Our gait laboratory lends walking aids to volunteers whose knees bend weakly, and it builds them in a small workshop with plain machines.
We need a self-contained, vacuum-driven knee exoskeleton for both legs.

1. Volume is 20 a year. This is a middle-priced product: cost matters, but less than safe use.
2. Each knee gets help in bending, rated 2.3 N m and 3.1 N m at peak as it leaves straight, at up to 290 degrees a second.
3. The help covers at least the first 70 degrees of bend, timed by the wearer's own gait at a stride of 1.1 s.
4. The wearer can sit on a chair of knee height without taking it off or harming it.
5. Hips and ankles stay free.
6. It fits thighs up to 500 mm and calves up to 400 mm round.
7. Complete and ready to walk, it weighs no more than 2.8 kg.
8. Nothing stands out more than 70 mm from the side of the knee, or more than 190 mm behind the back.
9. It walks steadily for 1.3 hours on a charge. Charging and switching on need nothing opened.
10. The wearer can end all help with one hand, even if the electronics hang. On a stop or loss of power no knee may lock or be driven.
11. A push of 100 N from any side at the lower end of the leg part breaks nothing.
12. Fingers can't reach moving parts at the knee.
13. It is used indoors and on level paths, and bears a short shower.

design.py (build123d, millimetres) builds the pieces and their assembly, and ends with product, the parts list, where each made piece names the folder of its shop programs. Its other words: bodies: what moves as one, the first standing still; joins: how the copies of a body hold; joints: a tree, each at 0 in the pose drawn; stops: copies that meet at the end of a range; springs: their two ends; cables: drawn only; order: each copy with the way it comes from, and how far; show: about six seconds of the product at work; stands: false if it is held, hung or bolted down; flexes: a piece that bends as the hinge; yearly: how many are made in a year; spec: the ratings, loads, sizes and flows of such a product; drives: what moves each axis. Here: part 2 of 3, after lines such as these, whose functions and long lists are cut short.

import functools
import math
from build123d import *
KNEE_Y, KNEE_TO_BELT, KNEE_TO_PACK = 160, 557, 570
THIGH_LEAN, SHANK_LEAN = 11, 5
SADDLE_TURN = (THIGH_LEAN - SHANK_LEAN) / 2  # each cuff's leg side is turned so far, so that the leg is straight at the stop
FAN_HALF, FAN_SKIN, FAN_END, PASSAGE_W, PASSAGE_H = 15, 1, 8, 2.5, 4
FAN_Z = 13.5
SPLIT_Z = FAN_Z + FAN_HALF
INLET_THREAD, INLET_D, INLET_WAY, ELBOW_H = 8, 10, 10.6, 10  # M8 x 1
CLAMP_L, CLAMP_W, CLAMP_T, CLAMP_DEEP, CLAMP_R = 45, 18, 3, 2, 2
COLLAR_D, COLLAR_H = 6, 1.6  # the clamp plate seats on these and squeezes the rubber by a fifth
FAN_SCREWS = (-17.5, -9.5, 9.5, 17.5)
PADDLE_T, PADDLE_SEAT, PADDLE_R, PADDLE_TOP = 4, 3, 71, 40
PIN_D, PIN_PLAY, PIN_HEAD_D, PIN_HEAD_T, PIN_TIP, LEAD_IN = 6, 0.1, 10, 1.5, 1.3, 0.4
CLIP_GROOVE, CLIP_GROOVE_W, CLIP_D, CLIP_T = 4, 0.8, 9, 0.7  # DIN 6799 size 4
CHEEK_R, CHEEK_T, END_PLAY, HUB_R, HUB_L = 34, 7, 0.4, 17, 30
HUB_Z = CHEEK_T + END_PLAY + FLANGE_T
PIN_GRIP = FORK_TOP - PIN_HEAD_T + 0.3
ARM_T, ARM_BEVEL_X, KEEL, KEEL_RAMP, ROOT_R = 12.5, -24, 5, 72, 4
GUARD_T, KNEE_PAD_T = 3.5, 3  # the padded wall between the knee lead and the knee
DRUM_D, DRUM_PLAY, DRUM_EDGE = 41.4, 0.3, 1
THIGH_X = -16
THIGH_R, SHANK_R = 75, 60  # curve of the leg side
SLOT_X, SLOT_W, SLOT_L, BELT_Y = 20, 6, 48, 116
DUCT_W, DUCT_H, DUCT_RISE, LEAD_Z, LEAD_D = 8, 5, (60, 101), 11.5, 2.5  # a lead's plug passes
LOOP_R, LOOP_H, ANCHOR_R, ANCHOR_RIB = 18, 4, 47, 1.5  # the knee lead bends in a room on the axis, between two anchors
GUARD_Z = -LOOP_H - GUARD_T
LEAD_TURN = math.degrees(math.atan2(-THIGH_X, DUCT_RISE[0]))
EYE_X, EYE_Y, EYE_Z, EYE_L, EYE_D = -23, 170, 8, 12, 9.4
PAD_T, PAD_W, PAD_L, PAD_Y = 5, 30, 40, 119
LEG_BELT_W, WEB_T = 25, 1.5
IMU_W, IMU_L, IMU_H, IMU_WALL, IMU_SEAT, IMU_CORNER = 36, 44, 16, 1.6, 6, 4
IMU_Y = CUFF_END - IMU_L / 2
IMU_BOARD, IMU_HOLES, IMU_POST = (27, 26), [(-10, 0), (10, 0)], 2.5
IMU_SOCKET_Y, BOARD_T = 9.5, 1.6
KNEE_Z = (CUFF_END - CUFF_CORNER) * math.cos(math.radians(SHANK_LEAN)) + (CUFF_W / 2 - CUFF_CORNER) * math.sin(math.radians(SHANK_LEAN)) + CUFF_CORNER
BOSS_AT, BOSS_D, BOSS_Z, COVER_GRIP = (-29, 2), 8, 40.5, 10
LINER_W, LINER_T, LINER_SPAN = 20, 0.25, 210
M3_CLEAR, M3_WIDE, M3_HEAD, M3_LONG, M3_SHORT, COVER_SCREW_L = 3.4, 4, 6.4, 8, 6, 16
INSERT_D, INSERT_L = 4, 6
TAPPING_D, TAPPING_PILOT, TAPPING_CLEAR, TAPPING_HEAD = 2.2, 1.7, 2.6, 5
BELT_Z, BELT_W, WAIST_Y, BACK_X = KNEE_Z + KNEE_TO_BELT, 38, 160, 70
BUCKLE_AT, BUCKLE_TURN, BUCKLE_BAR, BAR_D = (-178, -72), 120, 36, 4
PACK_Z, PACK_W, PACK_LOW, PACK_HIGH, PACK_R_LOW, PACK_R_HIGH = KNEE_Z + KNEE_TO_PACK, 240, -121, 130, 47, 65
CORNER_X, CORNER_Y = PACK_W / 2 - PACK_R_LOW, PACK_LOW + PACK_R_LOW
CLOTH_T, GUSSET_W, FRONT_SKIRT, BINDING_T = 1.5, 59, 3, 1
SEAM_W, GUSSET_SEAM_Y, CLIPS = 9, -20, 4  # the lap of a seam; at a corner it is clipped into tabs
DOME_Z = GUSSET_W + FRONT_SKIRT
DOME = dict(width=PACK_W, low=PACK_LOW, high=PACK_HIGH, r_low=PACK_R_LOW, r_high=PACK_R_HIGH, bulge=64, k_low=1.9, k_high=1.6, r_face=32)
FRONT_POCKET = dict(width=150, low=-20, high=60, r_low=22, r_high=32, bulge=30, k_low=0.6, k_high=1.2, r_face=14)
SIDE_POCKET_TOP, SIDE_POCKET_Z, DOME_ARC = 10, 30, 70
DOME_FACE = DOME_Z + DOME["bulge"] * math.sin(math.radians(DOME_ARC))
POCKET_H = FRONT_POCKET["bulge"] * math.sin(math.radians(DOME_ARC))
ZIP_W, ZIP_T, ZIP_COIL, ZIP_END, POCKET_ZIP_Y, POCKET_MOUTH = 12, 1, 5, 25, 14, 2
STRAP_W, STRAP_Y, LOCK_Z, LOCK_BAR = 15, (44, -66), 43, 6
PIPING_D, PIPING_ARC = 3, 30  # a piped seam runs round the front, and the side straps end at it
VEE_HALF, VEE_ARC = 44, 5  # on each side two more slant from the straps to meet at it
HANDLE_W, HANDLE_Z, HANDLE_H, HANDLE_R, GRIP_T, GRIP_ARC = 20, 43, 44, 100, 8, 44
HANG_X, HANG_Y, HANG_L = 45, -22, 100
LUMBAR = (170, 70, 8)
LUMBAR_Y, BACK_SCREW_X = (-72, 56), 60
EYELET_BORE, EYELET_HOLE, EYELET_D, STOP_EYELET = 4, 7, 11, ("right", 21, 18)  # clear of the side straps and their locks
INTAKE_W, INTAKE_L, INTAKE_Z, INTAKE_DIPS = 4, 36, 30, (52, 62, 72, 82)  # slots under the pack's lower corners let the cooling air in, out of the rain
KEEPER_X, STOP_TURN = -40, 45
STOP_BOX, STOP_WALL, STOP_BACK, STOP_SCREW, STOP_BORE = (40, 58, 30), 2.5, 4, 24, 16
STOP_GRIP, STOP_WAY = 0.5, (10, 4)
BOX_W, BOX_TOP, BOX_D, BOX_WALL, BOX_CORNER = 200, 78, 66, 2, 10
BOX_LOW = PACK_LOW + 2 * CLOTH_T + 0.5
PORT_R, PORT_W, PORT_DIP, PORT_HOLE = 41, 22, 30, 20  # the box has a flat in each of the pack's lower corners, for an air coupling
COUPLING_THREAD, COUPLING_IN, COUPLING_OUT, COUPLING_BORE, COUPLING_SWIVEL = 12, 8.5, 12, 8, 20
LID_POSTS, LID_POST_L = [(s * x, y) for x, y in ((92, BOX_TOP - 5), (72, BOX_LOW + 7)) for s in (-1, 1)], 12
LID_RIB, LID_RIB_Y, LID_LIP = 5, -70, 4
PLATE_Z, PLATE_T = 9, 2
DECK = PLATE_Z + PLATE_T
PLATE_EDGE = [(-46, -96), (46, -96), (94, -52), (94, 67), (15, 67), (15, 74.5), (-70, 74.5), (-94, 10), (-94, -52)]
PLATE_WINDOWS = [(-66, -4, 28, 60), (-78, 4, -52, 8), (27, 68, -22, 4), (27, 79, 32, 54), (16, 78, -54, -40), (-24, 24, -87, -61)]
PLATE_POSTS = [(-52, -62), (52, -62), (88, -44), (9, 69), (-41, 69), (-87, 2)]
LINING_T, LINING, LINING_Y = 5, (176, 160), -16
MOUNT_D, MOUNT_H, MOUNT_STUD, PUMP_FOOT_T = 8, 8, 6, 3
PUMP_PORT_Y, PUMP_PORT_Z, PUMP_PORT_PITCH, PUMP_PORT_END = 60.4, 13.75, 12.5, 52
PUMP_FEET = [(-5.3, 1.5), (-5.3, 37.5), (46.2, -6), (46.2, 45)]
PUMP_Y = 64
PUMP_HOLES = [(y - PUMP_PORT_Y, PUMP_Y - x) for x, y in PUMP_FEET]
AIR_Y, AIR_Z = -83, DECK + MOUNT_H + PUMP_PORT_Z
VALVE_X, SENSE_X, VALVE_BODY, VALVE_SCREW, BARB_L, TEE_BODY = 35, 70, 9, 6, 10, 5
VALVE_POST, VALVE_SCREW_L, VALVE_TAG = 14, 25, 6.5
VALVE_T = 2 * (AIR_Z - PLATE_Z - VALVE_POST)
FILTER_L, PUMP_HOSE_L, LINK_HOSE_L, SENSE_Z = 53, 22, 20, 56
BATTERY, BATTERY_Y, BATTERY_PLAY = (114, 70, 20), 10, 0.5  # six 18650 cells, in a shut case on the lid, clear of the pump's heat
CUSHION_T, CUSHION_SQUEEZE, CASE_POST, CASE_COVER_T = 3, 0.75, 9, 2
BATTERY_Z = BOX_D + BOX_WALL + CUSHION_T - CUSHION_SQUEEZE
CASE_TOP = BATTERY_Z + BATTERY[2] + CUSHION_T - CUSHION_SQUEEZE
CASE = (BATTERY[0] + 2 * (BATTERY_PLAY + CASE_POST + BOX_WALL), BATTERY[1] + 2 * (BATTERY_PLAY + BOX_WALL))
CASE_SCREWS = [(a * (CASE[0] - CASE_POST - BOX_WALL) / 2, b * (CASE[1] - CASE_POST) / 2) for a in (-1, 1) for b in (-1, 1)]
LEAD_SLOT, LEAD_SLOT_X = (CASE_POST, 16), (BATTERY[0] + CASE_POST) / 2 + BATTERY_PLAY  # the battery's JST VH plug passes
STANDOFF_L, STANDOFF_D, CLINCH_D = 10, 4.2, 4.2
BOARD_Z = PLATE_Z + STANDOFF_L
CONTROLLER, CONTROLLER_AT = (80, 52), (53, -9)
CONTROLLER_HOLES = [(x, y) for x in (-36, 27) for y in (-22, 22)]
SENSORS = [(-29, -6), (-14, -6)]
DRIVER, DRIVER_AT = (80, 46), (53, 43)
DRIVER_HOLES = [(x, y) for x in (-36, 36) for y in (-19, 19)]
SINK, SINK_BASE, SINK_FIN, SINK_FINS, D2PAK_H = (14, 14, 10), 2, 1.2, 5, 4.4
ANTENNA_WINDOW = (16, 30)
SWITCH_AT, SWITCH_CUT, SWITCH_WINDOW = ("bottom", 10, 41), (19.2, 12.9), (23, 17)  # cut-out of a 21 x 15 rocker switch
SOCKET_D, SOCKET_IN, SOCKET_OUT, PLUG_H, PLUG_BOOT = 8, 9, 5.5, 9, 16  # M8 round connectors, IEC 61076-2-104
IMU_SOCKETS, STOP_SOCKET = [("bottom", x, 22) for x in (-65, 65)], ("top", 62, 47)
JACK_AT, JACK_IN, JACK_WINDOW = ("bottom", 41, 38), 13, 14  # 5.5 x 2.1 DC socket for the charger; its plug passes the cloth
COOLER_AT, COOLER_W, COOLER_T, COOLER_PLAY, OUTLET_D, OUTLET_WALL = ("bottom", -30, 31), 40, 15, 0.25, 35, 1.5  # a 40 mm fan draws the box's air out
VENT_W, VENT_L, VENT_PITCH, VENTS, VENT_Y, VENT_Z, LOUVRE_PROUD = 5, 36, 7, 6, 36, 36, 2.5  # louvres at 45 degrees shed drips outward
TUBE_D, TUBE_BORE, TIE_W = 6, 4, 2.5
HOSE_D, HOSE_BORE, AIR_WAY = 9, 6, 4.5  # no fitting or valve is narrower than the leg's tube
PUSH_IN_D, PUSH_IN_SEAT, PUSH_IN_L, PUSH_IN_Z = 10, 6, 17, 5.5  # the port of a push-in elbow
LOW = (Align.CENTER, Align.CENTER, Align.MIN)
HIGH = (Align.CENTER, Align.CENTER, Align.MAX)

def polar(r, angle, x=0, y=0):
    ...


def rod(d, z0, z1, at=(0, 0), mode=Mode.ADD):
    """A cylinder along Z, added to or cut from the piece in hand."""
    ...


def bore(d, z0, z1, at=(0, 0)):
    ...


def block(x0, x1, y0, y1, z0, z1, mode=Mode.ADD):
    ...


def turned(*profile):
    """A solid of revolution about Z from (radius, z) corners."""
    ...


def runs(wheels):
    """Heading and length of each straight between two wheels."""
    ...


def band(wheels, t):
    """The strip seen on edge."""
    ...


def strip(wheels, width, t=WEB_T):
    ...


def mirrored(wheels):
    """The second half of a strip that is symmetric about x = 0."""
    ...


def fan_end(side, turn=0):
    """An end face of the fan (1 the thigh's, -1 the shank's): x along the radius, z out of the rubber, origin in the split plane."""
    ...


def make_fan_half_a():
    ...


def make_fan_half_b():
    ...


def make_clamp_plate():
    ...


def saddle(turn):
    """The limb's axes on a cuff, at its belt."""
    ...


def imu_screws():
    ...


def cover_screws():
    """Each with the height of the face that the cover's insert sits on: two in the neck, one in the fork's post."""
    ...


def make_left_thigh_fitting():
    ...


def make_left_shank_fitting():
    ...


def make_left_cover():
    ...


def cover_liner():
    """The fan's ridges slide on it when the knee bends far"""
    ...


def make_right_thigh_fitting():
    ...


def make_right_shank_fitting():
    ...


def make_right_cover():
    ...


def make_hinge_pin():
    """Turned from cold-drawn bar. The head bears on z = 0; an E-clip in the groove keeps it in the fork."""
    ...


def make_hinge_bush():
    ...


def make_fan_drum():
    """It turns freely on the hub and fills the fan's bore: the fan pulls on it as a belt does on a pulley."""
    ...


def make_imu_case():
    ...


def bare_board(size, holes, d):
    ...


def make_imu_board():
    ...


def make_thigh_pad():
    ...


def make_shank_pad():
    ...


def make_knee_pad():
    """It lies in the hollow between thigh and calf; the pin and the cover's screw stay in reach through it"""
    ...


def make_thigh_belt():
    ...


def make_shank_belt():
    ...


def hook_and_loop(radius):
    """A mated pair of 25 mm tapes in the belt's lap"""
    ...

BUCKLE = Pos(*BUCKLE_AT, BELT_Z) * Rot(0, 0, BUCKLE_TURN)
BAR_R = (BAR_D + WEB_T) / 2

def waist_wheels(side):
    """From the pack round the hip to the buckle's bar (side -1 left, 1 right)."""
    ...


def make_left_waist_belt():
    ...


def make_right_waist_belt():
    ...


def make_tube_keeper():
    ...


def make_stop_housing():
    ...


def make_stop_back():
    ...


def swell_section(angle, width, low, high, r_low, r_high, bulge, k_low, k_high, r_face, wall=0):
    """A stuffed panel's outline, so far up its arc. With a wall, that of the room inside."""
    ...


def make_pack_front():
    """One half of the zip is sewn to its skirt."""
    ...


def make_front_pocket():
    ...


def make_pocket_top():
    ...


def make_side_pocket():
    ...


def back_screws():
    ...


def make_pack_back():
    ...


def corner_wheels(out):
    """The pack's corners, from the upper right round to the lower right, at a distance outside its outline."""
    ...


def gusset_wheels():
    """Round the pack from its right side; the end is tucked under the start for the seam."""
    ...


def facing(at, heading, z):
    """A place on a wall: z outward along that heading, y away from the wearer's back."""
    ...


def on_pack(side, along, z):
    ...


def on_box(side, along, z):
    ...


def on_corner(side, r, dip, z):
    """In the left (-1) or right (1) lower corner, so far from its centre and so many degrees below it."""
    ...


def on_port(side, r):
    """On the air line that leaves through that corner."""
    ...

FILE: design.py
def gusset_holes():
    """Place and outline of each opening. All but the air couplings' lie on the bottom and the right side"""
    return [(on_pack(*STOP_EYELET), Circle(EYELET_HOLE / 2)), (on_pack(*COOLER_AT), Circle(OUTLET_D / 2 + OUTLET_WALL + 0.5)), (on_pack(*SWITCH_AT), RectangleRounded(*SWITCH_WINDOW, 1.5)),
            *[(on_pack(*at), Circle(SOCKET_D / 2 + 2)) for at in IMU_SOCKETS], *[(on_port(s, PACK_R_LOW), Circle(PORT_HOLE / 2)) for s in (-1, 1)],
            (on_pack(*JACK_AT), Circle(JACK_WINDOW / 2)), *[(on_corner(s, PACK_R_LOW, dip, INTAKE_Z), SlotOverall(INTAKE_L, INTAKE_W, rotation=90)) for s in (-1, 1) for dip in INTAKE_DIPS]]


def make_pack_gusset():
    holes = [place * Pos(0, 0, 1) * outline for place, outline in gusset_holes()]
    with BuildPart() as gusset:
        extrude(band(gusset_wheels(), CLOTH_T), amount=GUSSET_W, dir=(0, 0, 1))
        for hole in holes:
            extrude(hole, amount=-CLOTH_T - 4, mode=Mode.SUBTRACT)
    return gusset.part


def binding_wheels():
    """Over the back's seam, round the bottom, on which the pack is set down."""
    x = (PACK_W + BINDING_T) / 2
    return [(-x, CORNER_Y + SEAM_W, 0), *corner_wheels(BINDING_T / 2)[2:], (x, CORNER_Y + SEAM_W, 0)]


def make_seam_binding():
    return strip(binding_wheels(), SEAM_W, BINDING_T)


def make_lumbar_pad():
    w, h, t = LUMBAR
    with BuildPart() as pad:
        with BuildSketch():
            RectangleRounded(w, h, 25)
            with Locations((-BACK_SCREW_X, 0), (BACK_SCREW_X, 0)):
                Circle(5, mode=Mode.SUBTRACT)
        extrude(amount=t)
    return pad.part


def handle_wheels():
    half = [(-20, WEB_T / 2, 0), (-54, 14 + WEB_T / 2, -14)]
    return half + [(0, HANDLE_H - HANDLE_R, -HANDLE_R)] + mirrored(half)


def make_handle():
    return strip(handle_wheels(), HANDLE_W)


def grip_wheels():
    """Under the handle's crown."""
    r = HANDLE_R - (WEB_T + GRIP_T) / 2
    end = [(*polar(1, 180 + GRIP_ARC / 2, *polar(r, 90 + GRIP_ARC / 2, 0, HANDLE_H - HANDLE_R)), 0)]
    return end + [(0, HANDLE_H - HANDLE_R, -r)] + mirrored(end)


def make_handle_grip():
    return strip(grip_wheels(), HANDLE_W, GRIP_T)


LOCK_OUT, LOCK_R = 5.5, 1.5 * WEB_T


def side_tab_wheels():
    """On the pack's side: x away from the back, y outward."""
    bar = LOCK_Z - LOCK_BAR
    return [(SEAM_W, WEB_T / 2, 0), (bar - 20, 4 + WEB_T / 2, 4), (bar - 10, LOCK_OUT - LOCK_R - 4, -4), (bar, LOCK_OUT, LOCK_R), (bar - 14, LOCK_OUT + LOCK_R, 0)]


def side_strap_wheels():
    r, bar, arc = DOME["bulge"], LOCK_Z + LOCK_BAR, PIPING_ARC - 3.5
    start = polar(2, -arc, *polar(r + WEB_T / 2, 90 - arc, DOME_Z, -r))
    return [(*start, 0), (DOME_Z, -r, r + WEB_T / 2), (DOME_Z + 2, LOCK_OUT - LOCK_R - 24, 24), (bar, LOCK_OUT, -LOCK_R), (bar + 26, LOCK_OUT + LOCK_R, 0)]


def make_side_tab():
    return strip(side_tab_wheels(), STRAP_W)


def make_side_strap():
    return strip(side_strap_wheels(), STRAP_W)


def make_lash_strap():
    with BuildPart() as strap:
        Box(STRAP_W, HANG_L, WEB_T, align=(Align.CENTER, Align.MAX, Align.MIN))
    return strap.part


# Control box
def box_side():
    """The corners of the box's right side, from the bottom up."""
    port = polar(PORT_R, -PORT_DIP, CORNER_X, CORNER_Y)
    return [(CORNER_X, BOX_LOW), *[polar(s * PORT_W / 2, 90 - PORT_DIP, *port) for s in (-1, 1)], (BOX_W / 2, BOX_TOP)]


def box_outline(inset=0):
    with BuildSketch() as outline:
        Polygon(*box_side(), *[(-x, y) for x, y in reversed(box_side())], align=None)
        fillet(outline.vertices().group_by(Axis.Y)[-1], BOX_CORNER)
        if inset:
            offset(amount=-inset, kind=Kind.INTERSECTION)
    return outline.sketch


def lid_posts(size):
    with BuildSketch() as posts:
        with Locations([(x + math.copysign(3, x), y + math.copysign(3, y)) for x, y in LID_POSTS]):
            RectangleRounded(size, size, 4)
        add(box_outline(1), mode=Mode.INTERSECT)
    return posts.sketch


def box_half(y):
    """Its sides slant in toward the top."""
    (x0, y0), (x1, y1) = box_side()[-2:]
    return x0 + (x1 - x0) * (y - y0) / (y1 - y0)


def vent_place():
    """On the box's right side, in the middle of its louvres."""
    return facing((box_half(VENT_Y), VENT_Y), math.degrees(math.atan(box_half(0) - box_half(1))), VENT_Z)


def slant(length, half):
    with BuildSketch() as section:
        Polygon((half - length / 2, -half), (half + length / 2, -half), (length / 2 - half, half), (-length / 2 - half, half), align=None)
    return section.sketch


def louvres():
    """A frame that thickens the wall, and the slots that rise inward through it."""
    half = BOX_WALL / 2 + LOUVRE_PROUD
    with BuildPart() as frame:
        with BuildSketch(Plane.XZ):
            with Locations((0, -BOX_WALL / 2)):
                add(slant(VENTS * VENT_PITCH + VENT_PITCH - VENT_W, half))
        extrude(amount=VENT_L / 2 + 1.5, both=True)
    with BuildPart() as slots:
        with BuildSketch(Plane.XZ):
            with Locations((0, -BOX_WALL / 2)):
                with GridLocations(VENT_PITCH, 1, VENTS, 1):
                    add(slant(VENT_W, half + 1))
        extrude(amount=VENT_L / 2, both=True)
    return [vent_place() * part.part for part in (frame, slots)]


def make_control_box():
    bay, deep, collar = COOLER_W / 2 + COOLER_PLAY, BOX_WALL + COOLER_T + 2 * COOLER_PLAY, BOX_LOW - PACK_LOW + 0.5
    with BuildPart() as box:
        extrude(box_outline(), amount=BOX_D)
        chamfer(box.edges().group_by(Axis.Z)[0], 1)
        extrude(Pos(0, 0, BOX_WALL) * box_outline(BOX_WALL), amount=BOX_D, mode=Mode.SUBTRACT)
        extrude(Pos(0, 0, BOX_D) * lid_posts(15), amount=-LID_POST_L)
        for at in LID_POSTS:
            bore(INSERT_D, BOX_D - INSERT_L - 1.5, BOX_D, at)
        for at in PLATE_POSTS:
            rod(9, BOX_WALL, PLATE_Z, at)
            bore(INSERT_D, PLATE_Z - INSERT_L - 1, PLATE_Z, at)
        for at in back_screws():
            rod(9, BOX_WALL, PLATE_Z - 0.5, at)
            bore(INSERT_D, 0, PLATE_Z, at)
        with Locations([on_port(s, PORT_R) for s in (-1, 1)]):
            bore(COUPLING_THREAD + 0.4, -BOX_WALL - 1, 1)
        with Locations([on_box(*at) for at in (*IMU_SOCKETS, STOP_SOCKET, JACK_AT)]):
            bore(SOCKET_D + 0.4, -BOX_WALL - 1, 1)
        with Locations(on_box(*SWITCH_AT)):
            Box(*SWITCH_CUT, 3 * BOX_WALL, mode=Mode.SUBTRACT)
        # The cooling fan drops into a bay; its collar passes the cloth, and bars keep fingers out
        with Locations(on_box(*COOLER_AT)):
            block(-bay - 1.5, bay + 1.5, -COOLER_W / 2 - 1.5, COOLER_W / 2, -deep - 1.5, -BOX_WALL)
            block(-bay, bay, -COOLER_W / 2, COOLER_W, -deep, -BOX_WALL, Mode.SUBTRACT)
            block(2 - bay, bay - 2, 2 - COOLER_W / 2, COOLER_W, -deep - 2, -deep, Mode.SUBTRACT)
            rod(OUTLET_D + 2 * OUTLET_WALL, 0, collar)
        with BuildSketch(Plane(on_box(*COOLER_AT)).offset(collar)):
            Circle(OUTLET_D / 2)
            with GridLocations(VENT_PITCH, 1, 4, 1):
                Rectangle(OUTLET_WALL, OUTLET_D, mode=Mode.SUBTRACT)
        extrude(amount=-collar - BOX_WALL, mode=Mode.SUBTRACT)
        for part, mode in zip(louvres(), (Mode.ADD, Mode.SUBTRACT)):  # air comes in past the pump and past the driver board
            add(part, mode=mode)
            mirror(part, about=Plane.YZ, mode=mode)
    return box.part


def lid_rib(plane, ends, tops):
    """It falls from the battery's case to the box's rim."""
    with BuildPart() as rib:
        with BuildSketch(plane):
            Polygon((ends[0], BOX_WALL), (ends[1], BOX_WALL), (ends[1], BOX_WALL + LID_RIB), *[(at, CASE_TOP - BOX_D - 1) for at in tops[::-1]], (ends[0], BOX_WALL + LID_RIB), align=None)
        extrude(amount=BOX_WALL / 2, both=True)
    return rib.part


def make_box_lid():
    """A knock on the battery's cover goes down the case's walls and along the ribs into the box's walls, past the cells."""
    (length, width), top = CASE, CASE_TOP - BOX_D
    _, fan_x, fan_z = COOLER_AT
    with BuildPart() as lid:
        extrude(box_outline(), amount=BOX_WALL)
        chamfer(lid.edges().group_by(Axis.Z)[-1], 0.8)
        with BuildSketch():  # a lip locates it
            add(box_outline(BOX_WALL + 0.5))
            add([box_outline(BOX_WALL + 2), lid_posts(17)], mode=Mode.SUBTRACT)
        extrude(amount=-LID_LIP)
        finger = BOX_LOW + BOX_WALL + COOLER_PLAY + COOLER_T / 2  # it keeps the cooling fan in its bay
        block(fan_x - 8, fan_x + 8, finger - 1.5, finger + 1.5, fan_z + COOLER_W / 2 + COOLER_PLAY - BOX_D, 0)
        with BuildSketch(Plane.XY.offset(BOX_WALL)):  # a rib against curling
            with Locations((0, LID_RIB_Y)):
                SlotOverall(BOX_W - 24, BOX_WALL)
        extrude(amount=LID_RIB)
        for s in (-1, 1):
            y = BATTERY_Y + s * (width - BOX_WALL) / 2
            add(lid_rib(Plane.XZ.offset(-y), (1 - box_half(y), box_half(y) - 1), (-length / 2, length / 2)))
            add(lid_rib(Plane.YZ.offset(s * length / 4), (BOX_LOW + 1, BOX_TOP - 1), (BATTERY_Y - width / 2, BATTERY_Y + width / 2)))
        with BuildSketch(Plane.XY.offset(BOX_WALL)):
            with Locations((0, BATTERY_Y)):
                RectangleRounded(*CASE, BOX_WALL)
        extrude(amount=top - BOX_WALL)
        with BuildSketch(Plane.XY.offset(BOX_WALL)):  # the four posts locate the battery endwise; its lead turns down between them
            with Locations((0, BATTERY_Y)):
                Rectangle(BATTERY[0] + 2 * BATTERY_PLAY, width - 2 * BOX_WALL)
                RectangleRounded(length - 2 * BOX_WALL, width - 2 * CASE_POST, 2)
        extrude(amount=top, mode=Mode.SUBTRACT)
        with BuildSketch():
            with Locations((LEAD_SLOT_X, BATTERY_Y)):
                RectangleRounded(*LEAD_SLOT, 1.5)
        extrude(amount=BOX_WALL, mode=Mode.SUBTRACT)
        for x, y in CASE_SCREWS:
            bore(INSERT_D, top - INSERT_L - 1.5, top, (x, BATTERY_Y + y))
        for at in LID_POSTS:
            bore(M3_WIDE, 0, BOX_WALL, at)
    return lid.part


def make_battery_cover():
    with BuildPart() as cover:
        with BuildSketch():
            RectangleRounded(*CASE, BOX_WALL)
            with Locations(CASE_SCREWS):
                Circle(M3_WIDE / 2, mode=Mode.SUBTRACT)
        extrude(amount=CASE_COVER_T)
    return cover.part


def make_battery_cushion():
    with BuildPart() as cushion:
        with BuildSketch():
            RectangleRounded(BATTERY[0] - 4, BATTERY[1] - 6, 5)
        extrude(amount=CUSHION_T)
    return cushion.part


def make_sound_lining():
    with BuildPart() as lining:
        with BuildSketch():
            RectangleRounded(*LINING, 15)
            with Locations((LEAD_SLOT_X, BATTERY_Y - LINING_Y)):
                RectangleRounded(LEAD_SLOT[0] + 8, LEAD_SLOT[1] + 4, 4, mode=Mode.SUBTRACT)
        extrude(amount=LINING_T)
    return lining.part


def valve_screws():
    return [(s * VALVE_X, AIR_Y + k * VALVE_SCREW) for s in (-1, 1) for k in (-1, 1)]


def standoffs():
    return [(x0 + x, y0 + y) for (x0, y0), holes in ((CONTROLLER_AT, CONTROLLER_HOLES), (DRIVER_AT, DRIVER_HOLES)) for x, y in holes]


def make_mounting_plate():
    """Nothing in the box's walls overhangs it: it lifts straight out with all that it carries."""
    with BuildPart() as plate:
        with BuildSketch() as outline:
            Polygon(*PLATE_EDGE, align=None)
            with Locations((PLATE_EDGE[2][0], CONTROLLER_AT[1])):  # keeps metal from under the antenna
                Rectangle(2 * ANTENNA_WINDOW[0], ANTENNA_WINDOW[1], mode=Mode.SUBTRACT)
            fillet(outline.vertices(), 2)
            for x0, x1, y0, y1 in PLATE_WINDOWS:
                with Locations((x0, y0)):
                    RectangleRounded(x1 - x0, y1 - y0, 5, align=Align.MIN, mode=Mode.SUBTRACT)
            for d, holes in ((M3_CLEAR, PLATE_POSTS), (STANDOFF_D, standoffs() + valve_screws()), (CLINCH_D, PUMP_HOLES)):
                with Locations(holes):
                    Circle(d / 2, mode=Mode.SUBTRACT)
        extrude(amount=PLATE_T)
    return plate.part


def make_controller_board():
    return bare_board(CONTROLLER, CONTROLLER_HOLES, 3.2)


def make_driver_board():
    return bare_board(DRIVER, DRIVER_HOLES, 3.2)


def make_heat_sink():
    w, length, h = SINK
    with BuildPart() as sink:
        with BuildSketch(Plane.XZ):
            Rectangle(w, SINK_BASE, align=(Align.CENTER, Align.MIN))
            with GridLocations((w - SINK_FIN) / (SINK_FINS - 1), 1, SINK_FINS, 1):
                Rectangle(SINK_FIN, h, align=(Align.CENTER, Align.MIN))
        extrude(amount=length / 2, both=True)
    return sink.part


# Bought parts, modelled simply
def screw(kind, d, length):
    """The head bears on z = 0."""
    head, h = {"button": (5.7, 1.65), "tapping": (4.2, 1.8)}[kind]
    point = 0.8 * d if kind == "tapping" else 0.36
    with BuildPart() as part:
        add(turned((0, -length), (0.2 if kind == "tapping" else d / 2 - point, -length), (d / 2, point - length), (d / 2, 0), (head / 2, 0), (head / 2, 0.25), (head * 0.42, 0.55 * h), (head * 0.25, h), (0, h)))
        with BuildSketch(Plane.XY.offset(h)):
            if kind == "button":
                RegularPolygon(1, 6, major_radius=False)
            else:
                Rectangle(2, 0.5)
                Rectangle(0.5, 2)
        extrude(amount=-1, mode=Mode.SUBTRACT)
    return part.part


def sleeve(d, hole, z0, z1):
    return turned((hole / 2, z0), (d / 2, z0), (d / 2, z1), (hole / 2, z1))


def hex_nut(d, flats, h):
    with BuildPart() as nut:
        with BuildSketch():
            RegularPolygon(flats / 2, 6, major_radius=False)
            Circle(d / 2, mode=Mode.SUBTRACT)
        extrude(amount=h)
    return nut.part


def grommet(hole, neck, flange, wall, lip):
    """The wall's outer face is z = 0."""
    a, b, c = hole / 2, neck / 2, flange / 2
    return turned((a, -wall - lip), (c, -wall - lip), (c, -wall), (b, -wall), (b, 0), (c, 0), (c, lip), (a, lip))


def barb(at, way, size=HOSE_BORE, length=BARB_L):
    """A barb for a hose of that bore, added to the piece in hand."""
    r = size / 2
    with Locations(Plane(at, z_dir=way)):
        add(turned((0, -1), (r, -1), (r, length - 4), (r + 0.3, length - 4), (r - 0.1, length), (0, length)))


def passage(at, way, d, length):
    with Locations(Plane(at, z_dir=way)):
        bore(d, 0, length)


def push_in(z):
    """An elbow's port toward +X, added to the piece in hand; its collet bites the tube from outside and leaves it its whole bore."""
    r, hole = PUSH_IN_D / 2, TUBE_D / 2
    with Locations(Plane((0, 0, z), z_dir=(1, 0, 0))):
        add(turned((0, 0), (r - 1, 0), (r - 1, PUSH_IN_SEAT - 1), (r, PUSH_IN_SEAT), (r, PUSH_IN_L - 2.5), (r - 1, PUSH_IN_L - 2.5), (r - 1, PUSH_IN_L - 1), (r, PUSH_IN_L - 1), (r, PUSH_IN_L), (0, PUSH_IN_L)))
        add(turned((0, 0), (AIR_WAY / 2, 0), (AIR_WAY / 2, PUSH_IN_SEAT), (hole, PUSH_IN_SEAT), (hole, PUSH_IN_L - 5), (hole - 0.2, PUSH_IN_L - 5), (hole, PUSH_IN_L - 3), (hole, PUSH_IN_L), (0, PUSH_IN_L)), mode=Mode.SUBTRACT)


def make_inlet_elbow():
    """Its stud screws into the clamp plate, and the body swivels on the stud; z = 0 is the fan's end face."""
    top = ELBOW_H + PUSH_IN_Z
    with BuildPart() as elbow:
        rod(INLET_THREAD, -COLLAR_H - CLAMP_T, -COLLAR_H)
        rod(INLET_D, -COLLAR_H, top)
        push_in(ELBOW_H)
        bore(AIR_WAY, -FAN_END, ELBOW_H + AIR_WAY / 2 + 0.5)
        with BuildSketch(Plane.XY.offset(top)):
            RegularPolygon(2, 6, major_radius=False)
        extrude(amount=-1.5, mode=Mode.SUBTRACT)
    return elbow.part


def tee(branch):
    """Run along X for 6 mm hose, branch along Z."""
    with BuildPart() as part:
        Box(2 * TEE_BODY, 8, 8)
        for s in (-1, 1):
            barb((s * TEE_BODY, 0, 0), (s, 0, 0))
        barb((0, 0, 4), (0, 0, 1), branch)
        passage((-20, 0, 0), (1, 0, 0), AIR_WAY, 40)
        bore(min(branch - 1.2, AIR_WAY - 0.1), 0, 20)
    return part.part


def make_pump():
    """Two heads on one motor, linked inside to one inlet and one outlet."""
    with BuildPart() as pump:
        block(0, 29, 0, 39, 0, 40)
        for y in (-26, 39):
            block(0, 40, y, y + 26, 0, 40)
        with BuildSketch():
            with Locations([(x - math.copysign(3, x), y) for x, y in PUMP_FEET]):
                RectangleRounded(16, 10, 4)
        extrude(amount=PUMP_FOOT_T)
        with Locations(Plane((29, 19.5, 20), z_dir=(1, 0, 0))):
            rod(37.5, 0, 57)
        for s in (-1, 1):  # motor terminals
            block(86, 90, 19.5 + s * 3 - 0.3, 19.5 + s * 3 + 0.3, 30, 34)
        for z in (PUMP_PORT_Z, PUMP_PORT_Z + PUMP_PORT_PITCH):
            with Locations(Plane((40, PUMP_PORT_Y, z), z_dir=(1, 0, 0))):
                add(turned((0, 0), (3.25, 0), (3.25, 7), (2.8, PUMP_PORT_END - 40), (0, PUMP_PORT_END - 40)))
                bore(AIR_WAY, -10, 13)
        for k in range(5):
            for y in (-26, 64.4):
                block(10, 38, y, y + 0.6, 9 + 5 * k, 11 + 5 * k, Mode.SUBTRACT)
        for at in PUMP_FEET:
            bore(M3_CLEAR, 0, PUMP_FOOT_T, at)
    return pump.part


def make_pump_mount():
    with BuildPart() as mount:
        rod(MOUNT_D, 0, MOUNT_H)
        rod(3, MOUNT_H, MOUNT_H + MOUNT_STUD)
        bore(3, 0, 5)
    return mount.part

def make_valve():
    """Pump port toward +X, fan port toward -X, coil and vent along Y; it mounts on either side. Drawn switched on"""
    with BuildPart() as valve:
        block(-VALVE_BODY, VALVE_BODY, -10, 10, -VALVE_T / 2, VALVE_T / 2)
        block(-10, 10, 10, 38, -VALVE_T / 2, VALVE_T / 2)
        for s in (-1, 1):
            barb((s * VALVE_BODY, 0, 0), (s, 0, 0))
            bore(M3_CLEAR, -VALVE_T, VALVE_T, (0, s * VALVE_SCREW))
            block(s * VALVE_TAG - 0.3, s * VALVE_TAG + 0.3, 38, 43, -1.4, 1.4)
        barb((0, 38, 0), (0, 1, 0), length=7)
        passage((-20, 0, 0), (1, 0, 0), AIR_WAY, 40)
        passage((0, 30, 0), (0, 1, 0), AIR_WAY, 20)
    return valve.part


def make_filter():
    with BuildPart() as part:
        rod(14, -FILTER_L / 2, FILTER_L / 2)
        for s in (-1, 1):
            barb((0, 0, s * FILTER_L / 2), (0, 0, s))
        bore(AIR_WAY, -FILTER_L, FILTER_L)
    return part.part


def make_muffler():
    with BuildPart() as part:
        add(turned((0, 0), (5, 0), (5, 22), (3.5, 26), (0, 26)))
        barb((0, 0, 0), (0, 0, -1))
        bore(AIR_WAY, -BARB_L, 26)
    return part.part


def make_pressure_sensor():
    with BuildPart() as sensor:
        block(-3.75, 3.75, -3.75, 3.75, 0, 4)
        block(-5.3, 5.3, -2.2, 2.2, 0, 0.3)
        rod(3.3, 4, 10)
        bore(1, 3, 10)
    return sensor.part


def d2pak(legs, pitch):
    with BuildPart() as case:
        block(-4.6, 4.6, -5, 5, 0, D2PAK_H)
        block(4.6, 5.8, -5, 5, 0, 1.3)
        with GridLocations(1, pitch, 1, legs):
            block(-9.5, -4.6, -0.4, 0.4, 0, 0.5)
    return case.part


def make_battery():
    with BuildPart() as pack:
        Box(*BATTERY, align=LOW)
        fillet(pack.edges().filter_by(Axis.X), 3)
    return pack.part


def make_cooling_fan():
    """It blows toward +Z."""
    with BuildPart() as fan:
        with BuildSketch():
            RectangleRounded(COOLER_W, COOLER_W, 3)
            Circle(COOLER_W / 2 - 1, mode=Mode.SUBTRACT)
            Circle(10)
            with GridLocations(32, 32, 2, 2):
                Circle(1.7, mode=Mode.SUBTRACT)
        extrude(amount=-COOLER_T)
        with PolarLocations(14.5, 4, 45):
            Box(10, 2, 1.5, align=HIGH)
        with PolarLocations(14, 7):
            with Locations((0, 0, -1 - COOLER_T / 2)):
                Box(9, 10, 0.8, rotation=(50, 0, 0))
    return fan.part


def cable_tie(d):
    """Drawn tight round a lead or a tube, next to a wall, it takes the pull off the plug or the elbow."""
    with BuildPart() as tie:
        rod(d + 2, -TIE_W, 0)
        block(d / 2 + 0.25, d / 2 + 3.75, -2, 2, -TIE_W, 0)
        bore(d, -TIE_W, 0)
    return tie.part


def make_air_socket():
    """The panel half of a quick coupling, with its thumb latch; z = 0 is the wall's outer face."""
    with BuildPart() as socket:
        with BuildSketch():
            RegularPolygon(8, 6, major_radius=False)
        extrude(amount=3)
        rod(14, 3, COUPLING_OUT)
        block(-4, 4, 5, 9, COUPLING_OUT - 5, COUPLING_OUT)
        rod(COUPLING_THREAD, -COUPLING_IN, 0)
        barb((0, 0, -COUPLING_IN), (0, 0, -1))
        bore(AIR_WAY, -COUPLING_IN - BARB_L, 1)
        bore(COUPLING_BORE, 1, COUPLING_OUT)
    return socket.part


def make_air_plug():
    """The coupling's elbow; it swivels in the socket, whose mouth is z = 0."""
    with BuildPart() as plug:
        rod(COUPLING_BORE, 1 - COUPLING_OUT, 0)
        rod(PUSH_IN_D, 0, 2 * PUSH_IN_Z)
        push_in(PUSH_IN_Z)
        bore(AIR_WAY, -COUPLING_OUT, PUSH_IN_Z + AIR_WAY / 2 + 0.5)
    return plug.part


def make_panel_socket():
    r = SOCKET_D / 2
    return turned((0, -SOCKET_IN), (r, -SOCKET_IN), (r, 0), (r + 1, 0), (r + 1, SOCKET_OUT), (r, SOCKET_OUT), (r, 0.5), (0, 0.5))


def make_charge_socket():
    r = SOCKET_D / 2
    return turned((0, -JACK_IN), (3.25, -JACK_IN), (3.25, -8), (r, -8), (r, 0), (r + 1, 0), (r + 1, 2), (2.85, 2), (2.85, -7), (1, -7), (1, 0), (0, 1))


def make_angled_plug():
    """Moulded on its lead, which leaves toward +X; z = 0 is the socket's mouth."""
    with BuildPart() as plug:
        rod(SOCKET_D, 1.5 - SOCKET_OUT, PLUG_H + 3.5)
        rod(SOCKET_D + 2, 0, 5)
        with Locations(Plane((0, 0, PLUG_H), z_dir=(1, 0, 0))):
            add(turned((0, 0), (3.2, 0), (2.6, PLUG_BOOT), (0, PLUG_BOOT)))
    return plug.part


def make_clip():
    with BuildPart() as clip:
        with BuildSketch():
            Circle(CLIP_D / 2)
            Circle(CLIP_GROOVE / 2, mode=Mode.SUBTRACT)
            Rectangle(CLIP_D, 3.4, align=(Align.MAX, Align.CENTER), mode=Mode.SUBTRACT)
        extrude(amount=CLIP_T)
    return clip.part


def make_rocker():
    with BuildPart() as switch:
        block(-9.5, 9.5, -6.35, 6.35, -11, 0)
        block(-10.5, 10.5, -7.5, 7.5, 0, 2)
        for s in (-1, 1):
            block(s * 3.5 - 0.4, s * 3.5 + 0.4, -2.4, 2.4, -17.1, -11)
        with BuildSketch(Plane.XZ):
            Polygon((-8, 2), (8.3, 2), (8.3, 5.1), (0, 3.4), (-8, 3), align=None)
        extrude(amount=5, both=True)
    return switch.part


def make_stop_button():
    r = STOP_BORE / 2
    return turned((0, -24), (r - 1, -24), (r - 1, -10), (r, -10), (r, 0), (r + 2, 0), (r + 2, 4), (6, 4), (6, 8), (12, 8), (12, 12), (9, 15), (0, 16))


def ladder_end(side):
    """The adjuster at one end of the buckle: slots for 38 mm webbing."""
    half, x = BELT_W / 2 + 0.75, lambda a, b: sorted((side * a, side * b))
    for s in (-1, 1):
        block(*x(26, 50), *(-4, 5.5), *sorted((s * half, s * (half + 3))))
    block(*x(45, 50), BAR_R + WEB_T / 2, 5.5, -half, half)
    rod(BAR_D, -half, half, (side * BUCKLE_BAR, 0))


def make_buckle_socket():
    with BuildPart() as socket:
        block(-29, 18, -5.5, 6.5, -21, 21)
        fillet(socket.edges().filter_by(Axis.X), 3)
        block(-24, 18, -3.2, 4.2, -19, 19, Mode.SUBTRACT)
        for s in (-1, 1):
            block(-14, 6, -6, 7, *sorted((s * 15, s * 22)), Mode.SUBTRACT)
        ladder_end(-1)
    return socket.part


def make_buckle_tongue():
    with BuildPart() as tongue:
        block(20, 29, -4, 5.5, -21, 21)
        block(-18, 20, -2.5, 3.5, -3, 3)
        for s in (-1, 1):
            with BuildSketch(Plane.XZ.offset(-3.5)):
                Polygon(*[(x, s * z) for x, z in ((20, 15.5), (20, 18.5), (6, 18.5), (6, 21), (-6, 21), (-16, 16), (-16, 14))][::s], align=None)
            extrude(amount=6)
        ladder_end(1)
    return tongue.part


def make_ladder_lock():
    half = STRAP_W / 2 + 0.75
    with BuildPart() as lock:
        for s in (-1, 1):
            block(-LOCK_BAR - 4, LOCK_BAR + 9, -3, 4.5, *sorted((s * half, s * (half + 2))))
            rod(2 * LOCK_R - WEB_T, -half, half, (s * LOCK_BAR, 0))
        block(LOCK_BAR + 5, LOCK_BAR + 9, LOCK_R + WEB_T / 2, 4.5, -half, half)
    return lock.part


def slider(at):
    with Locations(at):
        block(-6, 6, -4.5, 4.5, 2 * ZIP_T, 5)
        block(2, 24, -3, 3, 5, 6.5)


def zip_half(side):
    """The gusset's (-1) or the front's (1). The zip runs right round and separates, so that the front comes off and the box goes straight in"""
    course = lambda out: [(-PACK_W / 2 - out, ZIP_END, 0), *corner_wheels(out)[2:], *corner_wheels(out)[:2], (-PACK_W / 2 - out, ZIP_END + 1, 0)]
    with BuildPart() as half:
        extrude(band(course(ZIP_T / 2), ZIP_T), amount=ZIP_W / 2, dir=(0, 0, side))
        extrude(band(course(1.5 * ZIP_T), ZIP_T), amount=ZIP_COIL / 2, dir=(0, 0, side))
        if side < 0:
            slider(on_pack("left", ZIP_END - 7, 0))
    return half.part


def make_pocket_zip():
    """It shuts the front pocket's mouth from one side to the other."""
    width, r = FRONT_POCKET["width"], FRONT_POCKET["bulge"]
    with BuildPart() as zipper:
        for out, across_w, mode in ((ZIP_T, ZIP_W, Mode.ADD), (2 * ZIP_T, ZIP_COIL, Mode.ADD), (0, ZIP_W, Mode.SUBTRACT)):
            with BuildSketch(Plane.XZ):
                SlotOverall(width + 2 * out, 2 * (r + out))
                Rectangle(2 * width, POCKET_H + out, align=(Align.CENTER, Align.MIN), mode=Mode.INTERSECT)
            extrude(amount=across_w / 2, both=True, mode=mode)
        slider((r + 5 - width / 2, 0, POCKET_H))
    return zipper.part


def make_piping():
    path = swell_section(PIPING_ARC, **DOME, wall=-PIPING_D / 2).wire()
    with BuildPart() as piping:
        with BuildSketch(Plane(path @ 0, z_dir=path % 0)):
            Circle(PIPING_D / 2)
        sweep(path=path)
    return piping.part


def make_side_piping():
    """On the front's right side: from the upper strap to the piped seam and back to the lower one."""
    r, mid = DOME["bulge"] + PIPING_D / 2, sum(STRAP_Y) / 2
    apex = PIPING_ARC - math.degrees(PIPING_D / r) - 0.3
    spots = [(f * VEE_HALF, apex - (apex - VEE_ARC) * (math.hypot(f, 0.15) - 0.15) / (math.hypot(1, 0.15) - 0.15)) for f in (k / 8 for k in range(-8, 9))]
    with BuildLine() as path:
        Spline(*[(x, mid + y, z) for y, arc in spots for x, z in [polar(r, arc, PACK_W / 2 - DOME["bulge"])]])
    with BuildPart() as piping:
        with BuildSketch(Plane(path.line @ 0, z_dir=path.line % 0)):
            Circle(PIPING_D / 2)
        sweep(path=path.line)
    return piping.part


def hose(path, d, hole):
    with BuildPart() as tube:
        with BuildSketch(Plane(path @ 0, z_dir=path % 0)):
            Circle(d / 2)
            Circle(hole / 2, mode=Mode.SUBTRACT)
        sweep(path=path)
    return tube.part


# Places
PACK = Plane((BACK_X + CLOTH_T, 0, PACK_Z), (0, 1, 0), (1, 0, 0)).location
THIGH = Pos(0, -KNEE_Y, KNEE_Z) * Rot(90, 0, 0) * Rot(0, 0, THIGH_LEAN)
SHANK = THIGH * Rot(0, 0, SHANK_LEAN - THIGH_LEAN)
CUFFS = [THIGH * Pos(THIGH_X, 0, 0), SHANK * Rot(0, 0, 180)]
FLIP = Rot(0, 180, 0)


def point(place, *at):
    return (place * Pos(*at)).position


def way(place, *along):
    return point(place, *along) - place.position


def other_side(v):
    return Vector(v.X, -v.Y, v.Z)


def across(place):
    """The matching place on the right side, for a piece that is symmetric about its YZ plane or is the other hand."""
    return Plane(other_side(place.position), -other_side(way(place, 1, 0, 0)), other_side(way(place, 0, 0, 1))).location


def both(places):
    return [*places, *map(across, places)]


AIR_PLUGS = [PACK * on_port(s, PORT_R + COUPLING_OUT) * Rot(0, 0, s * COUPLING_SWIVEL - 90) for s in (-1, 1)]
PLUG_PLACES = [PACK * on_box(*at) * Pos(0, 0, SOCKET_OUT) * Rot(0, 0, turn) for at, turn in zip((*IMU_SOCKETS, STOP_SOCKET), (180, 0, 180))]


def leg_tube(side):
    """From the coupling at the pack's corner, along the belt, down the thigh and through the cuff's eye to the inlet elbow."""
    inlet, keeper_y, plug = THIGH * fan_end(1).location, -WAIST_Y - (WEB_T + TUBE_D) / 2, AIR_PLUGS[0]
    spots = [*[(point(plug, x, 0, PUSH_IN_Z), way(plug, 1, 0, 0)) for x in (PUSH_IN_SEAT, PUSH_IN_L + 1)],
             ((46, -151, BELT_Z - 46), (-0.65, -0.45, 0.7)), ((KEEPER_X + 20, keeper_y, BELT_Z), (-1, 0, 0)), ((KEEPER_X - 12, keeper_y, BELT_Z), (-1, 0, 0)),
             ((-108, -168, BELT_Z - 57), (-0.3, 0, -1)), ((-115, -172, KNEE_Z + 390), (0.05, 0, -1)), ((-92, -173, KNEE_Z + 260), (0.25, 0, -1)),
             (point(CUFFS[0], EYE_X, EYE_Y + EYE_L / 2 + 2, EYE_Z), way(THIGH, 0, -1, 0)), (point(CUFFS[0], EYE_X, EYE_Y - 30, EYE_Z), way(THIGH, 0, -1, 0)),
             (point(THIGH, -51, 88, 20), way(THIGH, -0.15, -1, 0.28)), *[(point(inlet, x, 0, ELBOW_H), way(inlet, -1, 0, 0)) for x in (PUSH_IN_L + 1, PUSH_IN_SEAT)]]
    spots = [[Vector(v) if side < 0 else other_side(Vector(v)) for v in spot] for spot in spots]
    with BuildLine() as path:
        for (a, out), (b, into) in zip(spots, spots[1:]):
            if (b - a).cross(out).length < 1e-4:
                Line(a, b)
            else:
                pull = (b - a).length / 3
                Bezier(a, a + out.normalized() * pull, b - into.normalized() * pull, b)
    return hose(path.wire(), TUBE_D, TUBE_BORE)


def sensor_at(k):
    return (CONTROLLER_AT[0] + SENSORS[k][0], CONTROLLER_AT[1] + SENSORS[k][1])


def sense_hose(k):
    tee_at = ((2 * k - 1) * SENSE_X, AIR_Y)
    with BuildLine() as path:
        FilletPolyline((*tee_at, AIR_Z + 5), (*tee_at, SENSE_Z + 1), (*sensor_at(k), SENSE_Z + 1), (*sensor_at(k), BOARD_Z + BOARD_T + 4.5), radius=10)
    return hose(path.wire(), 5, 3)


def port_hose():
    """From the right sensor tee into the line of its coupling, in the plane z = 0."""
    bend = (CORNER_X + (CORNER_Y - AIR_Y) / math.tan(math.radians(PORT_DIP)), AIR_Y)
    with BuildLine() as path:
        FilletPolyline((SENSE_X + TEE_BODY + 0.5, AIR_Y), bend, polar(PORT_R - COUPLING_IN - 0.5, -PORT_DIP, CORNER_X, CORNER_Y), radius=1.5 * HOSE_D)
    return hose(path.wire(), HOSE_D, HOSE_BORE)


def stop_place():
    wheels = waist_wheels(1)
    heading, length = runs(wheels)[2]
    at = polar(length / 2, heading, *polar(wheels[2][2] + WEB_T / 2, heading - 90, *wheels[2][:2]))
    return Plane((*at, BELT_Z), polar(1, heading), polar(1, heading - 90)).location


STOP = stop_place()
PUMP = PACK * Pos(-PUMP_PORT_Y, PUMP_Y, DECK + MOUNT_H) * Rot(0, 0, -90)
PORT_Y = PUMP_Y - PUMP_PORT_END
FILTER_Y = (PORT_Y + 2 + AIR_Y + 4 + BARB_L) / 2 - 1
DOWN = Rot(90, 0, 0)
IMUS = both([c * Pos(0, IMU_Y, IMU_SEAT) for c in CUFFS])
ENDS = both([THIGH * fan_end(side).location for side in (1, -1)])
SADDLES = [c * saddle(turn) for c, turn in zip(CUFFS, (-SADDLE_TURN, SADDLE_TURN))]
BELTS = [both([p * Rot(90, 0, 0)]) for p in SADDLES]
PADS = [both([p * Pos(0, PAD_Y - BELT_Y, 0) * Rot(90, 0, 0)]) for p in SADDLES]
ARMS = [THIGH * Rot(0, 0, LEAD_TURN), CUFFS[1]]
FAN_INNER, FAN_OUTER = THIGH * Pos(0, 0, FAN_Z), THIGH * Pos(0, 0, SPLIT_Z + FAN_HALF) * FLIP
SIDES = [PACK * Plane((s * PACK_W / 2, y, 0), (0, 0, 1), (0, s, 0)).location for y in STRAP_Y for s in (-1, 1)]
ALONG_Y = Plane((0, 0, 0), (1, 0, 0), (0, 1, 0)).location
TIES = [STOP * Plane((STOP_WALL - STOP_BOX[0] / 2, *STOP_WAY), (0, 0, 1), (-1, 0, 0)).location, *[p * Pos(0, IMU_L / 2 - 3, LEAD_Z - IMU_SEAT) * ALONG_Y for p in IMUS[::2]],
        *[p * Pos(0, ANCHOR_R + TIE_W / 2, -LOOP_H / 2) * ALONG_Y for p in both(ARMS)]]
TUBE_TIES = [p * ALONG_Y * Rot(0, 0, -90) for p in both([CUFFS[0] * Pos(EYE_X, EYE_Y - EYE_L / 2, EYE_Z)])]
VALVES = [PACK * Pos(-VALVE_X, AIR_Y, AIR_Z), PACK * Pos(VALVE_X, AIR_Y, AIR_Z) * FLIP]  # the right one lies on its other side, so that both pump ports face the tee
DRIVER_TOP = PACK * Pos(*DRIVER_AT, BOARD_Z + BOARD_T)

if __name__ == "__main__":
    fan_a, fan_b, clamp, pin, bush, elbow = make_fan_half_a(), make_fan_half_b(), make_clamp_plate(), make_hinge_pin(), make_hinge_bush(), make_inlet_elbow()
    imu_case, imu_board, knee_pad, cushion, side_piping = make_imu_case(), make_imu_board(), make_knee_pad(), make_battery_cushion(), make_side_piping()
    thigh_pad, shank_pad, thigh_belt, shank_belt = make_thigh_pad(), make_shank_pad(), make_thigh_belt(), make_shank_belt()
    thigh_tape, shank_tape = hook_and_loop(THIGH_R), hook_and_loop(SHANK_R)
    long_screw, short_screw = screw("button", 3, M3_LONG), screw("button", 3, M3_SHORT)
    imu_screw, case_screw = screw("tapping", TAPPING_D, 6.5), screw("tapping", TAPPING_D, 9.5)
    cover_screw, clip, drum, liner = screw("button", 3, COVER_SCREW_L), make_clip(), make_fan_drum(), cover_liner()
    insert, washer, standoff = sleeve(INSERT_D, 3, -INSERT_L, 0), sleeve(7, 3.2, 0, 0.5), sleeve(STANDOFF_D, 3, 0, STANDOFF_L)
    clinch = turned((1.5, -0.9), (CLINCH_D / 2, -0.9), (CLINCH_D / 2, 0), (3.15, 0), (3.15, 1.5), (1.5, 1.5))
    mount, valve, sense_tee, sensor, sink = make_pump_mount(), make_valve(), tee(3), make_pressure_sensor(), make_heat_sink()
    pump_hose, link_hose = sleeve(HOSE_D, HOSE_BORE, 0, PUMP_HOSE_L), sleeve(HOSE_D, HOSE_BORE, -LINK_HOSE_L / 2, LINK_HOSE_L / 2)
    air_socket, air_plug, air_nut, bent_hose = make_air_socket(), make_air_plug(), hex_nut(COUPLING_THREAD, 16, 4), port_hose()
    panel_socket, plug, socket_nut = make_panel_socket(), make_angled_plug(), hex_nut(SOCKET_D, 13, 4)
    tie, tube_tie, valve_screw, valve_post = cable_tie(LEAD_D), cable_tie(TUBE_D), screw("button", 3, VALVE_SCREW_L), sleeve(STANDOFF_D, 3, 0, VALVE_POST)
    side_pocket, side_tab, side_strap, lock, lash, lumbar, keeper = make_side_pocket(), make_side_tab(), make_side_strap(), make_ladder_lock(), make_lash_strap(), make_lumbar_pad(), make_tube_keeper()
    assembly = Compound(children=[
        THIGH * make_left_thigh_fitting(),  # Left thigh fitting-1
        across(THIGH) * make_right_thigh_fitting(),  # Right thigh fitting-1
        SHANK * make_left_shank_fitting(),  # Left shank fitting-1
        across(SHANK) * make_right_shank_fitting(),  # Right shank fitting-1
        THIGH * make_left_cover(),  # Left fan cover-1
        across(THIGH) * make_right_cover(),  # Right fan cover-1
        *[p * fan_a for p in (FAN_INNER, across(FAN_OUTER))],  # Vacuum actuator half A
        *[p * fan_b for p in (FAN_OUTER, across(FAN_INNER))],  # Vacuum actuator half B
        *[p * Pos(0, 0, -COLLAR_H - CLAMP_T) * clamp for p in ENDS],  # Clamp plate
        *[p * Pos(x, 0, PADDLE_SEAT) * long_screw for p in ENDS for x in FAN_SCREWS],  # Actuator screw
        *[p * elbow for p in (ENDS[0], ENDS[2] * Rot(0, 0, 180))],  # Inlet elbow
        *[p * pin for p in both([THIGH * Pos(0, 0, PIN_HEAD_T)])],  # Hinge pin
        *[p * Pos(0, 0, PIN_HEAD_T + PIN_GRIP + 0.05) * clip for p in (THIGH, across(THIGH) * Rot(0, 0, 180))],  # Pin clip
        *[p * drum for p in both([SHANK * Pos(0, 0, ARM_T + DRUM_PLAY)])],  # Fan drum
        *[p * Pos(0, 0, SPLIT_Z - LINER_W / 2) * liner for p in (THIGH, across(THIGH) * Rot(0, 0, 180))],  # Cover liner
        *[p * bush for p in both([SHANK * Pos(0, 0, HUB_Z), SHANK * Pos(0, 0, HUB_Z + HUB_L) * FLIP])],  # Hinge bush
        *[p * FLIP * insert for p in both([THIGH * Pos(*at) for at in cover_screws()])],  # Cover insert
        *[p * FLIP * cover_screw for p in both([THIGH * Pos(x, y, z - COVER_GRIP) for x, y, z in cover_screws()])],  # Cover screw
        *[p * imu_case for p in IMUS],  # IMU case
        *[p * Pos(0, 0, IMU_POST) * imu_board for p in IMUS],  # IMU board
        *[p * Pos(*at, IMU_POST + BOARD_T) * imu_screw for p in IMUS for at in IMU_HOLES],  # IMU board screw
        *[p * Pos(*at, -3) * FLIP * case_screw for p in IMUS for at in imu_screws()],  # IMU case screw
        *[p * thigh_pad for p in PADS[0]],  # Thigh pad
        *[p * shank_pad for p in PADS[1]],  # Shank pad
        *[p * knee_pad for p in both([THIGH * Pos(0, 0, GUARD_Z - KNEE_PAD_T) * Rot(0, 0, math.degrees(math.atan2(-BOSS_AT[0], BOSS_AT[1])))])],  # Knee pad
        *[p * thigh_belt for p in BELTS[0]],  # Thigh belt
        *[p * shank_belt for p in BELTS[1]],  # Shank belt
        *[p * thigh_tape for p in BELTS[0]],  # Thigh belt fastener
        *[p * shank_tape for p in BELTS[1]],  # Shank belt fastener
        leg_tube(-1),  # Left air tube-1
        leg_tube(1),  # Right air tube-1
        *[p * tube_tie for p in TUBE_TIES],  # Tube tie
        Pos(0, 0, BELT_Z) * make_left_waist_belt(),  # Left waist belt-1
        Pos(0, 0, BELT_Z) * make_right_waist_belt(),  # Right waist belt-1
        BUCKLE * make_buckle_socket(),  # Buckle socket-1
        BUCKLE * make_buckle_tongue(),  # Buckle tongue-1
        *[Plane((KEEPER_X, s * (WAIST_Y + WEB_T / 2), BELT_Z), (0, 0, 1), (-s, 0, 0)).location * keeper for s in (-1, 1)],  # Tube keeper
        STOP * make_stop_housing(),  # Stop housing-1
        STOP * make_stop_back(),  # Stop housing back-1
        STOP * Pos(0, 0, STOP_BOX[2]) * make_stop_button(),  # Stop button-1
        STOP * Pos(0, 0, STOP_BOX[2] - STOP_WALL - 3) * hex_nut(STOP_BORE, 19, 3),  # Stop button nut-1
        *[STOP * Pos(0, s * STOP_SCREW, 0) * FLIP * insert for s in (-1, 1)],  # Stop housing insert
        *[STOP * Pos(0, s * STOP_SCREW, -3) * FLIP * long_screw for s in (-1, 1)],  # Stop housing screw
        PACK * make_pack_back(),  # Pack back-1
        PACK * make_pack_gusset(),  # Pack gusset-1
        PACK * Pos(0, 0, SEAM_W / 2) * make_seam_binding(),  # Seam binding-1
        PACK * Pos(0, 0, DOME_Z) * make_pack_front(),  # Pack front-1
        PACK * Pos(0, 0, DOME_Z) * make_piping(),  # Piping-1
        *[PACK * Pos(0, y, DOME_Z) * Rot(0, 0, turn) * side_piping for y, turn in ((sum(STRAP_Y), 180), (0, 0))],  # Side piping
        PACK * Pos(0, 0, GUSSET_W) * zip_half(-1),  # Pack zip-1
        PACK * Pos(0, 0, GUSSET_W) * zip_half(1),  # Front zip-1
        PACK * Pos(0, 0, DOME_FACE) * make_front_pocket(),  # Front pocket-1
        PACK * Pos(0, 0, DOME_FACE) * make_pocket_top(),  # Pocket top-1
        PACK * Pos(0, POCKET_ZIP_Y, DOME_FACE) * make_pocket_zip(),  # Pocket zip-1
        *[PACK * Plane((s * PACK_W / 2, 0, SIDE_POCKET_Z), (0, 0, -s), (s, 0, 0)).location * side_pocket for s in (-1, 1)],  # Side pocket
        *[p * side_tab for p in SIDES],  # Side tab
        *[p * side_strap for p in SIDES],  # Side strap
        *[p * Pos(LOCK_Z, LOCK_OUT, 0) * lock for p in SIDES],  # Ladder lock
        *[PACK * Pos(s * HANG_X, HANG_Y, DOME_FACE) * lash for s in (-1, 1)],  # Lash strap
        PACK * Pos(0, PACK_HIGH, HANDLE_Z) * make_handle(),  # Carrying handle-1
        PACK * Pos(0, PACK_HIGH, HANDLE_Z) * make_handle_grip(),  # Handle grip-1
        *[PACK * Pos(0, y, -CLOTH_T - LUMBAR[2]) * lumbar for y in LUMBAR_Y],  # Lumbar pad
        PACK * on_pack(*STOP_EYELET) * grommet(EYELET_BORE, EYELET_HOLE, EYELET_D, CLOTH_T, 1),  # Eyelet-1
        PACK * make_control_box(),  # Control box-1
        PACK * Pos(0, 0, BOX_D) * make_box_lid(),  # Box lid-1
        PACK * Pos(0, LINING_Y, BOX_D - LINING_T) * make_sound_lining(),  # Sound lining-1
        *[PACK * p * insert for p in [*[Pos(*at, BOX_D) for at in LID_POSTS], *[Pos(*at, PLATE_Z) for at in PLATE_POSTS], *[Pos(*at, 0) * FLIP for at in back_screws()]]],  # Box insert
        *[PACK * Pos(*at, BOX_D + BOX_WALL) * long_screw for at in LID_POSTS],  # Lid screw
        *[PACK * Pos(*at, DECK) * long_screw for at in PLATE_POSTS],  # Plate screw
        *[PACK * Pos(*at, -CLOTH_T - 0.5) * FLIP * long_screw for at in back_screws()],  # Back screw
        *[PACK * Pos(*at, -CLOTH_T - 0.5) * washer for at in back_screws()],  # Back washer
        PACK * Pos(0, 0, PLATE_Z) * make_mounting_plate(),  # Mounting plate-1
        *[PACK * Pos(*at, PLATE_Z) * standoff for at in standoffs()],  # Standoff
        *[PACK * Pos(*at, PLATE_Z) * FLIP * clinch for at in PUMP_HOLES],  # Clinch nut
        PUMP * make_pump(),  # Vacuum pump-1
        *[PACK * Pos(*at, DECK + MOUNT_H) * FLIP * mount for at in PUMP_HOLES],  # Pump mount
        *[PUMP * Pos(*at, PUMP_FOOT_T) * short_screw for at in PUMP_FEET],  # Pump screw
        *[p * valve for p in VALVES],  # Solenoid valve
        *[PACK * Pos(*at, PLATE_Z) * valve_post for at in valve_screws()],  # Valve standoff
        *[PACK * Pos(*at, AIR_Z + VALVE_T / 2) * valve_screw for at in valve_screws()],  # Valve screw
        PACK * Pos(0, AIR_Y, AIR_Z) * Rot(-90, 0, 0) * tee(HOSE_BORE),  # Supply tee-1
        *[PACK * Pos(s * SENSE_X, AIR_Y, AIR_Z) * sense_tee for s in (-1, 1)],  # Sensor tee
        *[PACK * Pos(s * x / 2, AIR_Y, AIR_Z) * Rot(0, 90, 0) * link_hose for s in (-1, 1) for x in (VALVE_X - VALVE_BODY + TEE_BODY, VALVE_X + VALVE_BODY + SENSE_X - TEE_BODY)],  # Link hose
        *[PACK * Pos(0, 0, AIR_Z) * p * bent_hose for p in (FLIP, Location())],  # Port hose
        *[PACK * on_port(s, PORT_R) * air_socket for s in (-1, 1)],  # Air socket
        *[PACK * on_port(s, PORT_R - BOX_WALL - 4) * air_nut for s in (-1, 1)],  # Air socket nut
        *[p * air_plug for p in AIR_PLUGS],  # Air plug
        PACK * Pos(0, FILTER_Y, AIR_Z) * DOWN * make_filter(),  # Air filter-1
        *[PACK * Pos(0, y, z) * DOWN * pump_hose for y, z in ((PORT_Y + 10, AIR_Z), (AIR_Y + 5 + PUMP_HOSE_L, AIR_Z), (PORT_Y + 10, AIR_Z + PUMP_PORT_PITCH))],  # Pump hose
        PACK * Pos(0, PORT_Y + 9 - PUMP_HOSE_L, AIR_Z + PUMP_PORT_PITCH) * DOWN * make_muffler(),  # Muffler-1
        PACK * sense_hose(0),  # Left sensor hose-1
        PACK * sense_hose(1),  # Right sensor hose-1

        PACK * Pos(0, BATTERY_Y, BATTERY_Z) * make_battery(),  # Battery-1
        *[PACK * Pos(0, BATTERY_Y, z) * cushion for z in (BOX_D + BOX_WALL, CASE_TOP - CUSHION_T)],  # Battery cushion
        PACK * Pos(0, BATTERY_Y, CASE_TOP) * make_battery_cover(),  # Battery cover-1
        *[PACK * Pos(x, BATTERY_Y + y, CASE_TOP) * insert for x, y in CASE_SCREWS],  # Lid insert
        *[PACK * Pos(x, BATTERY_Y + y, CASE_TOP + CASE_COVER_T) * long_screw for x, y in CASE_SCREWS],  # Battery cover screw
        PACK * Pos(*CONTROLLER_AT, BOARD_Z) * make_controller_board(),  # Controller board-1
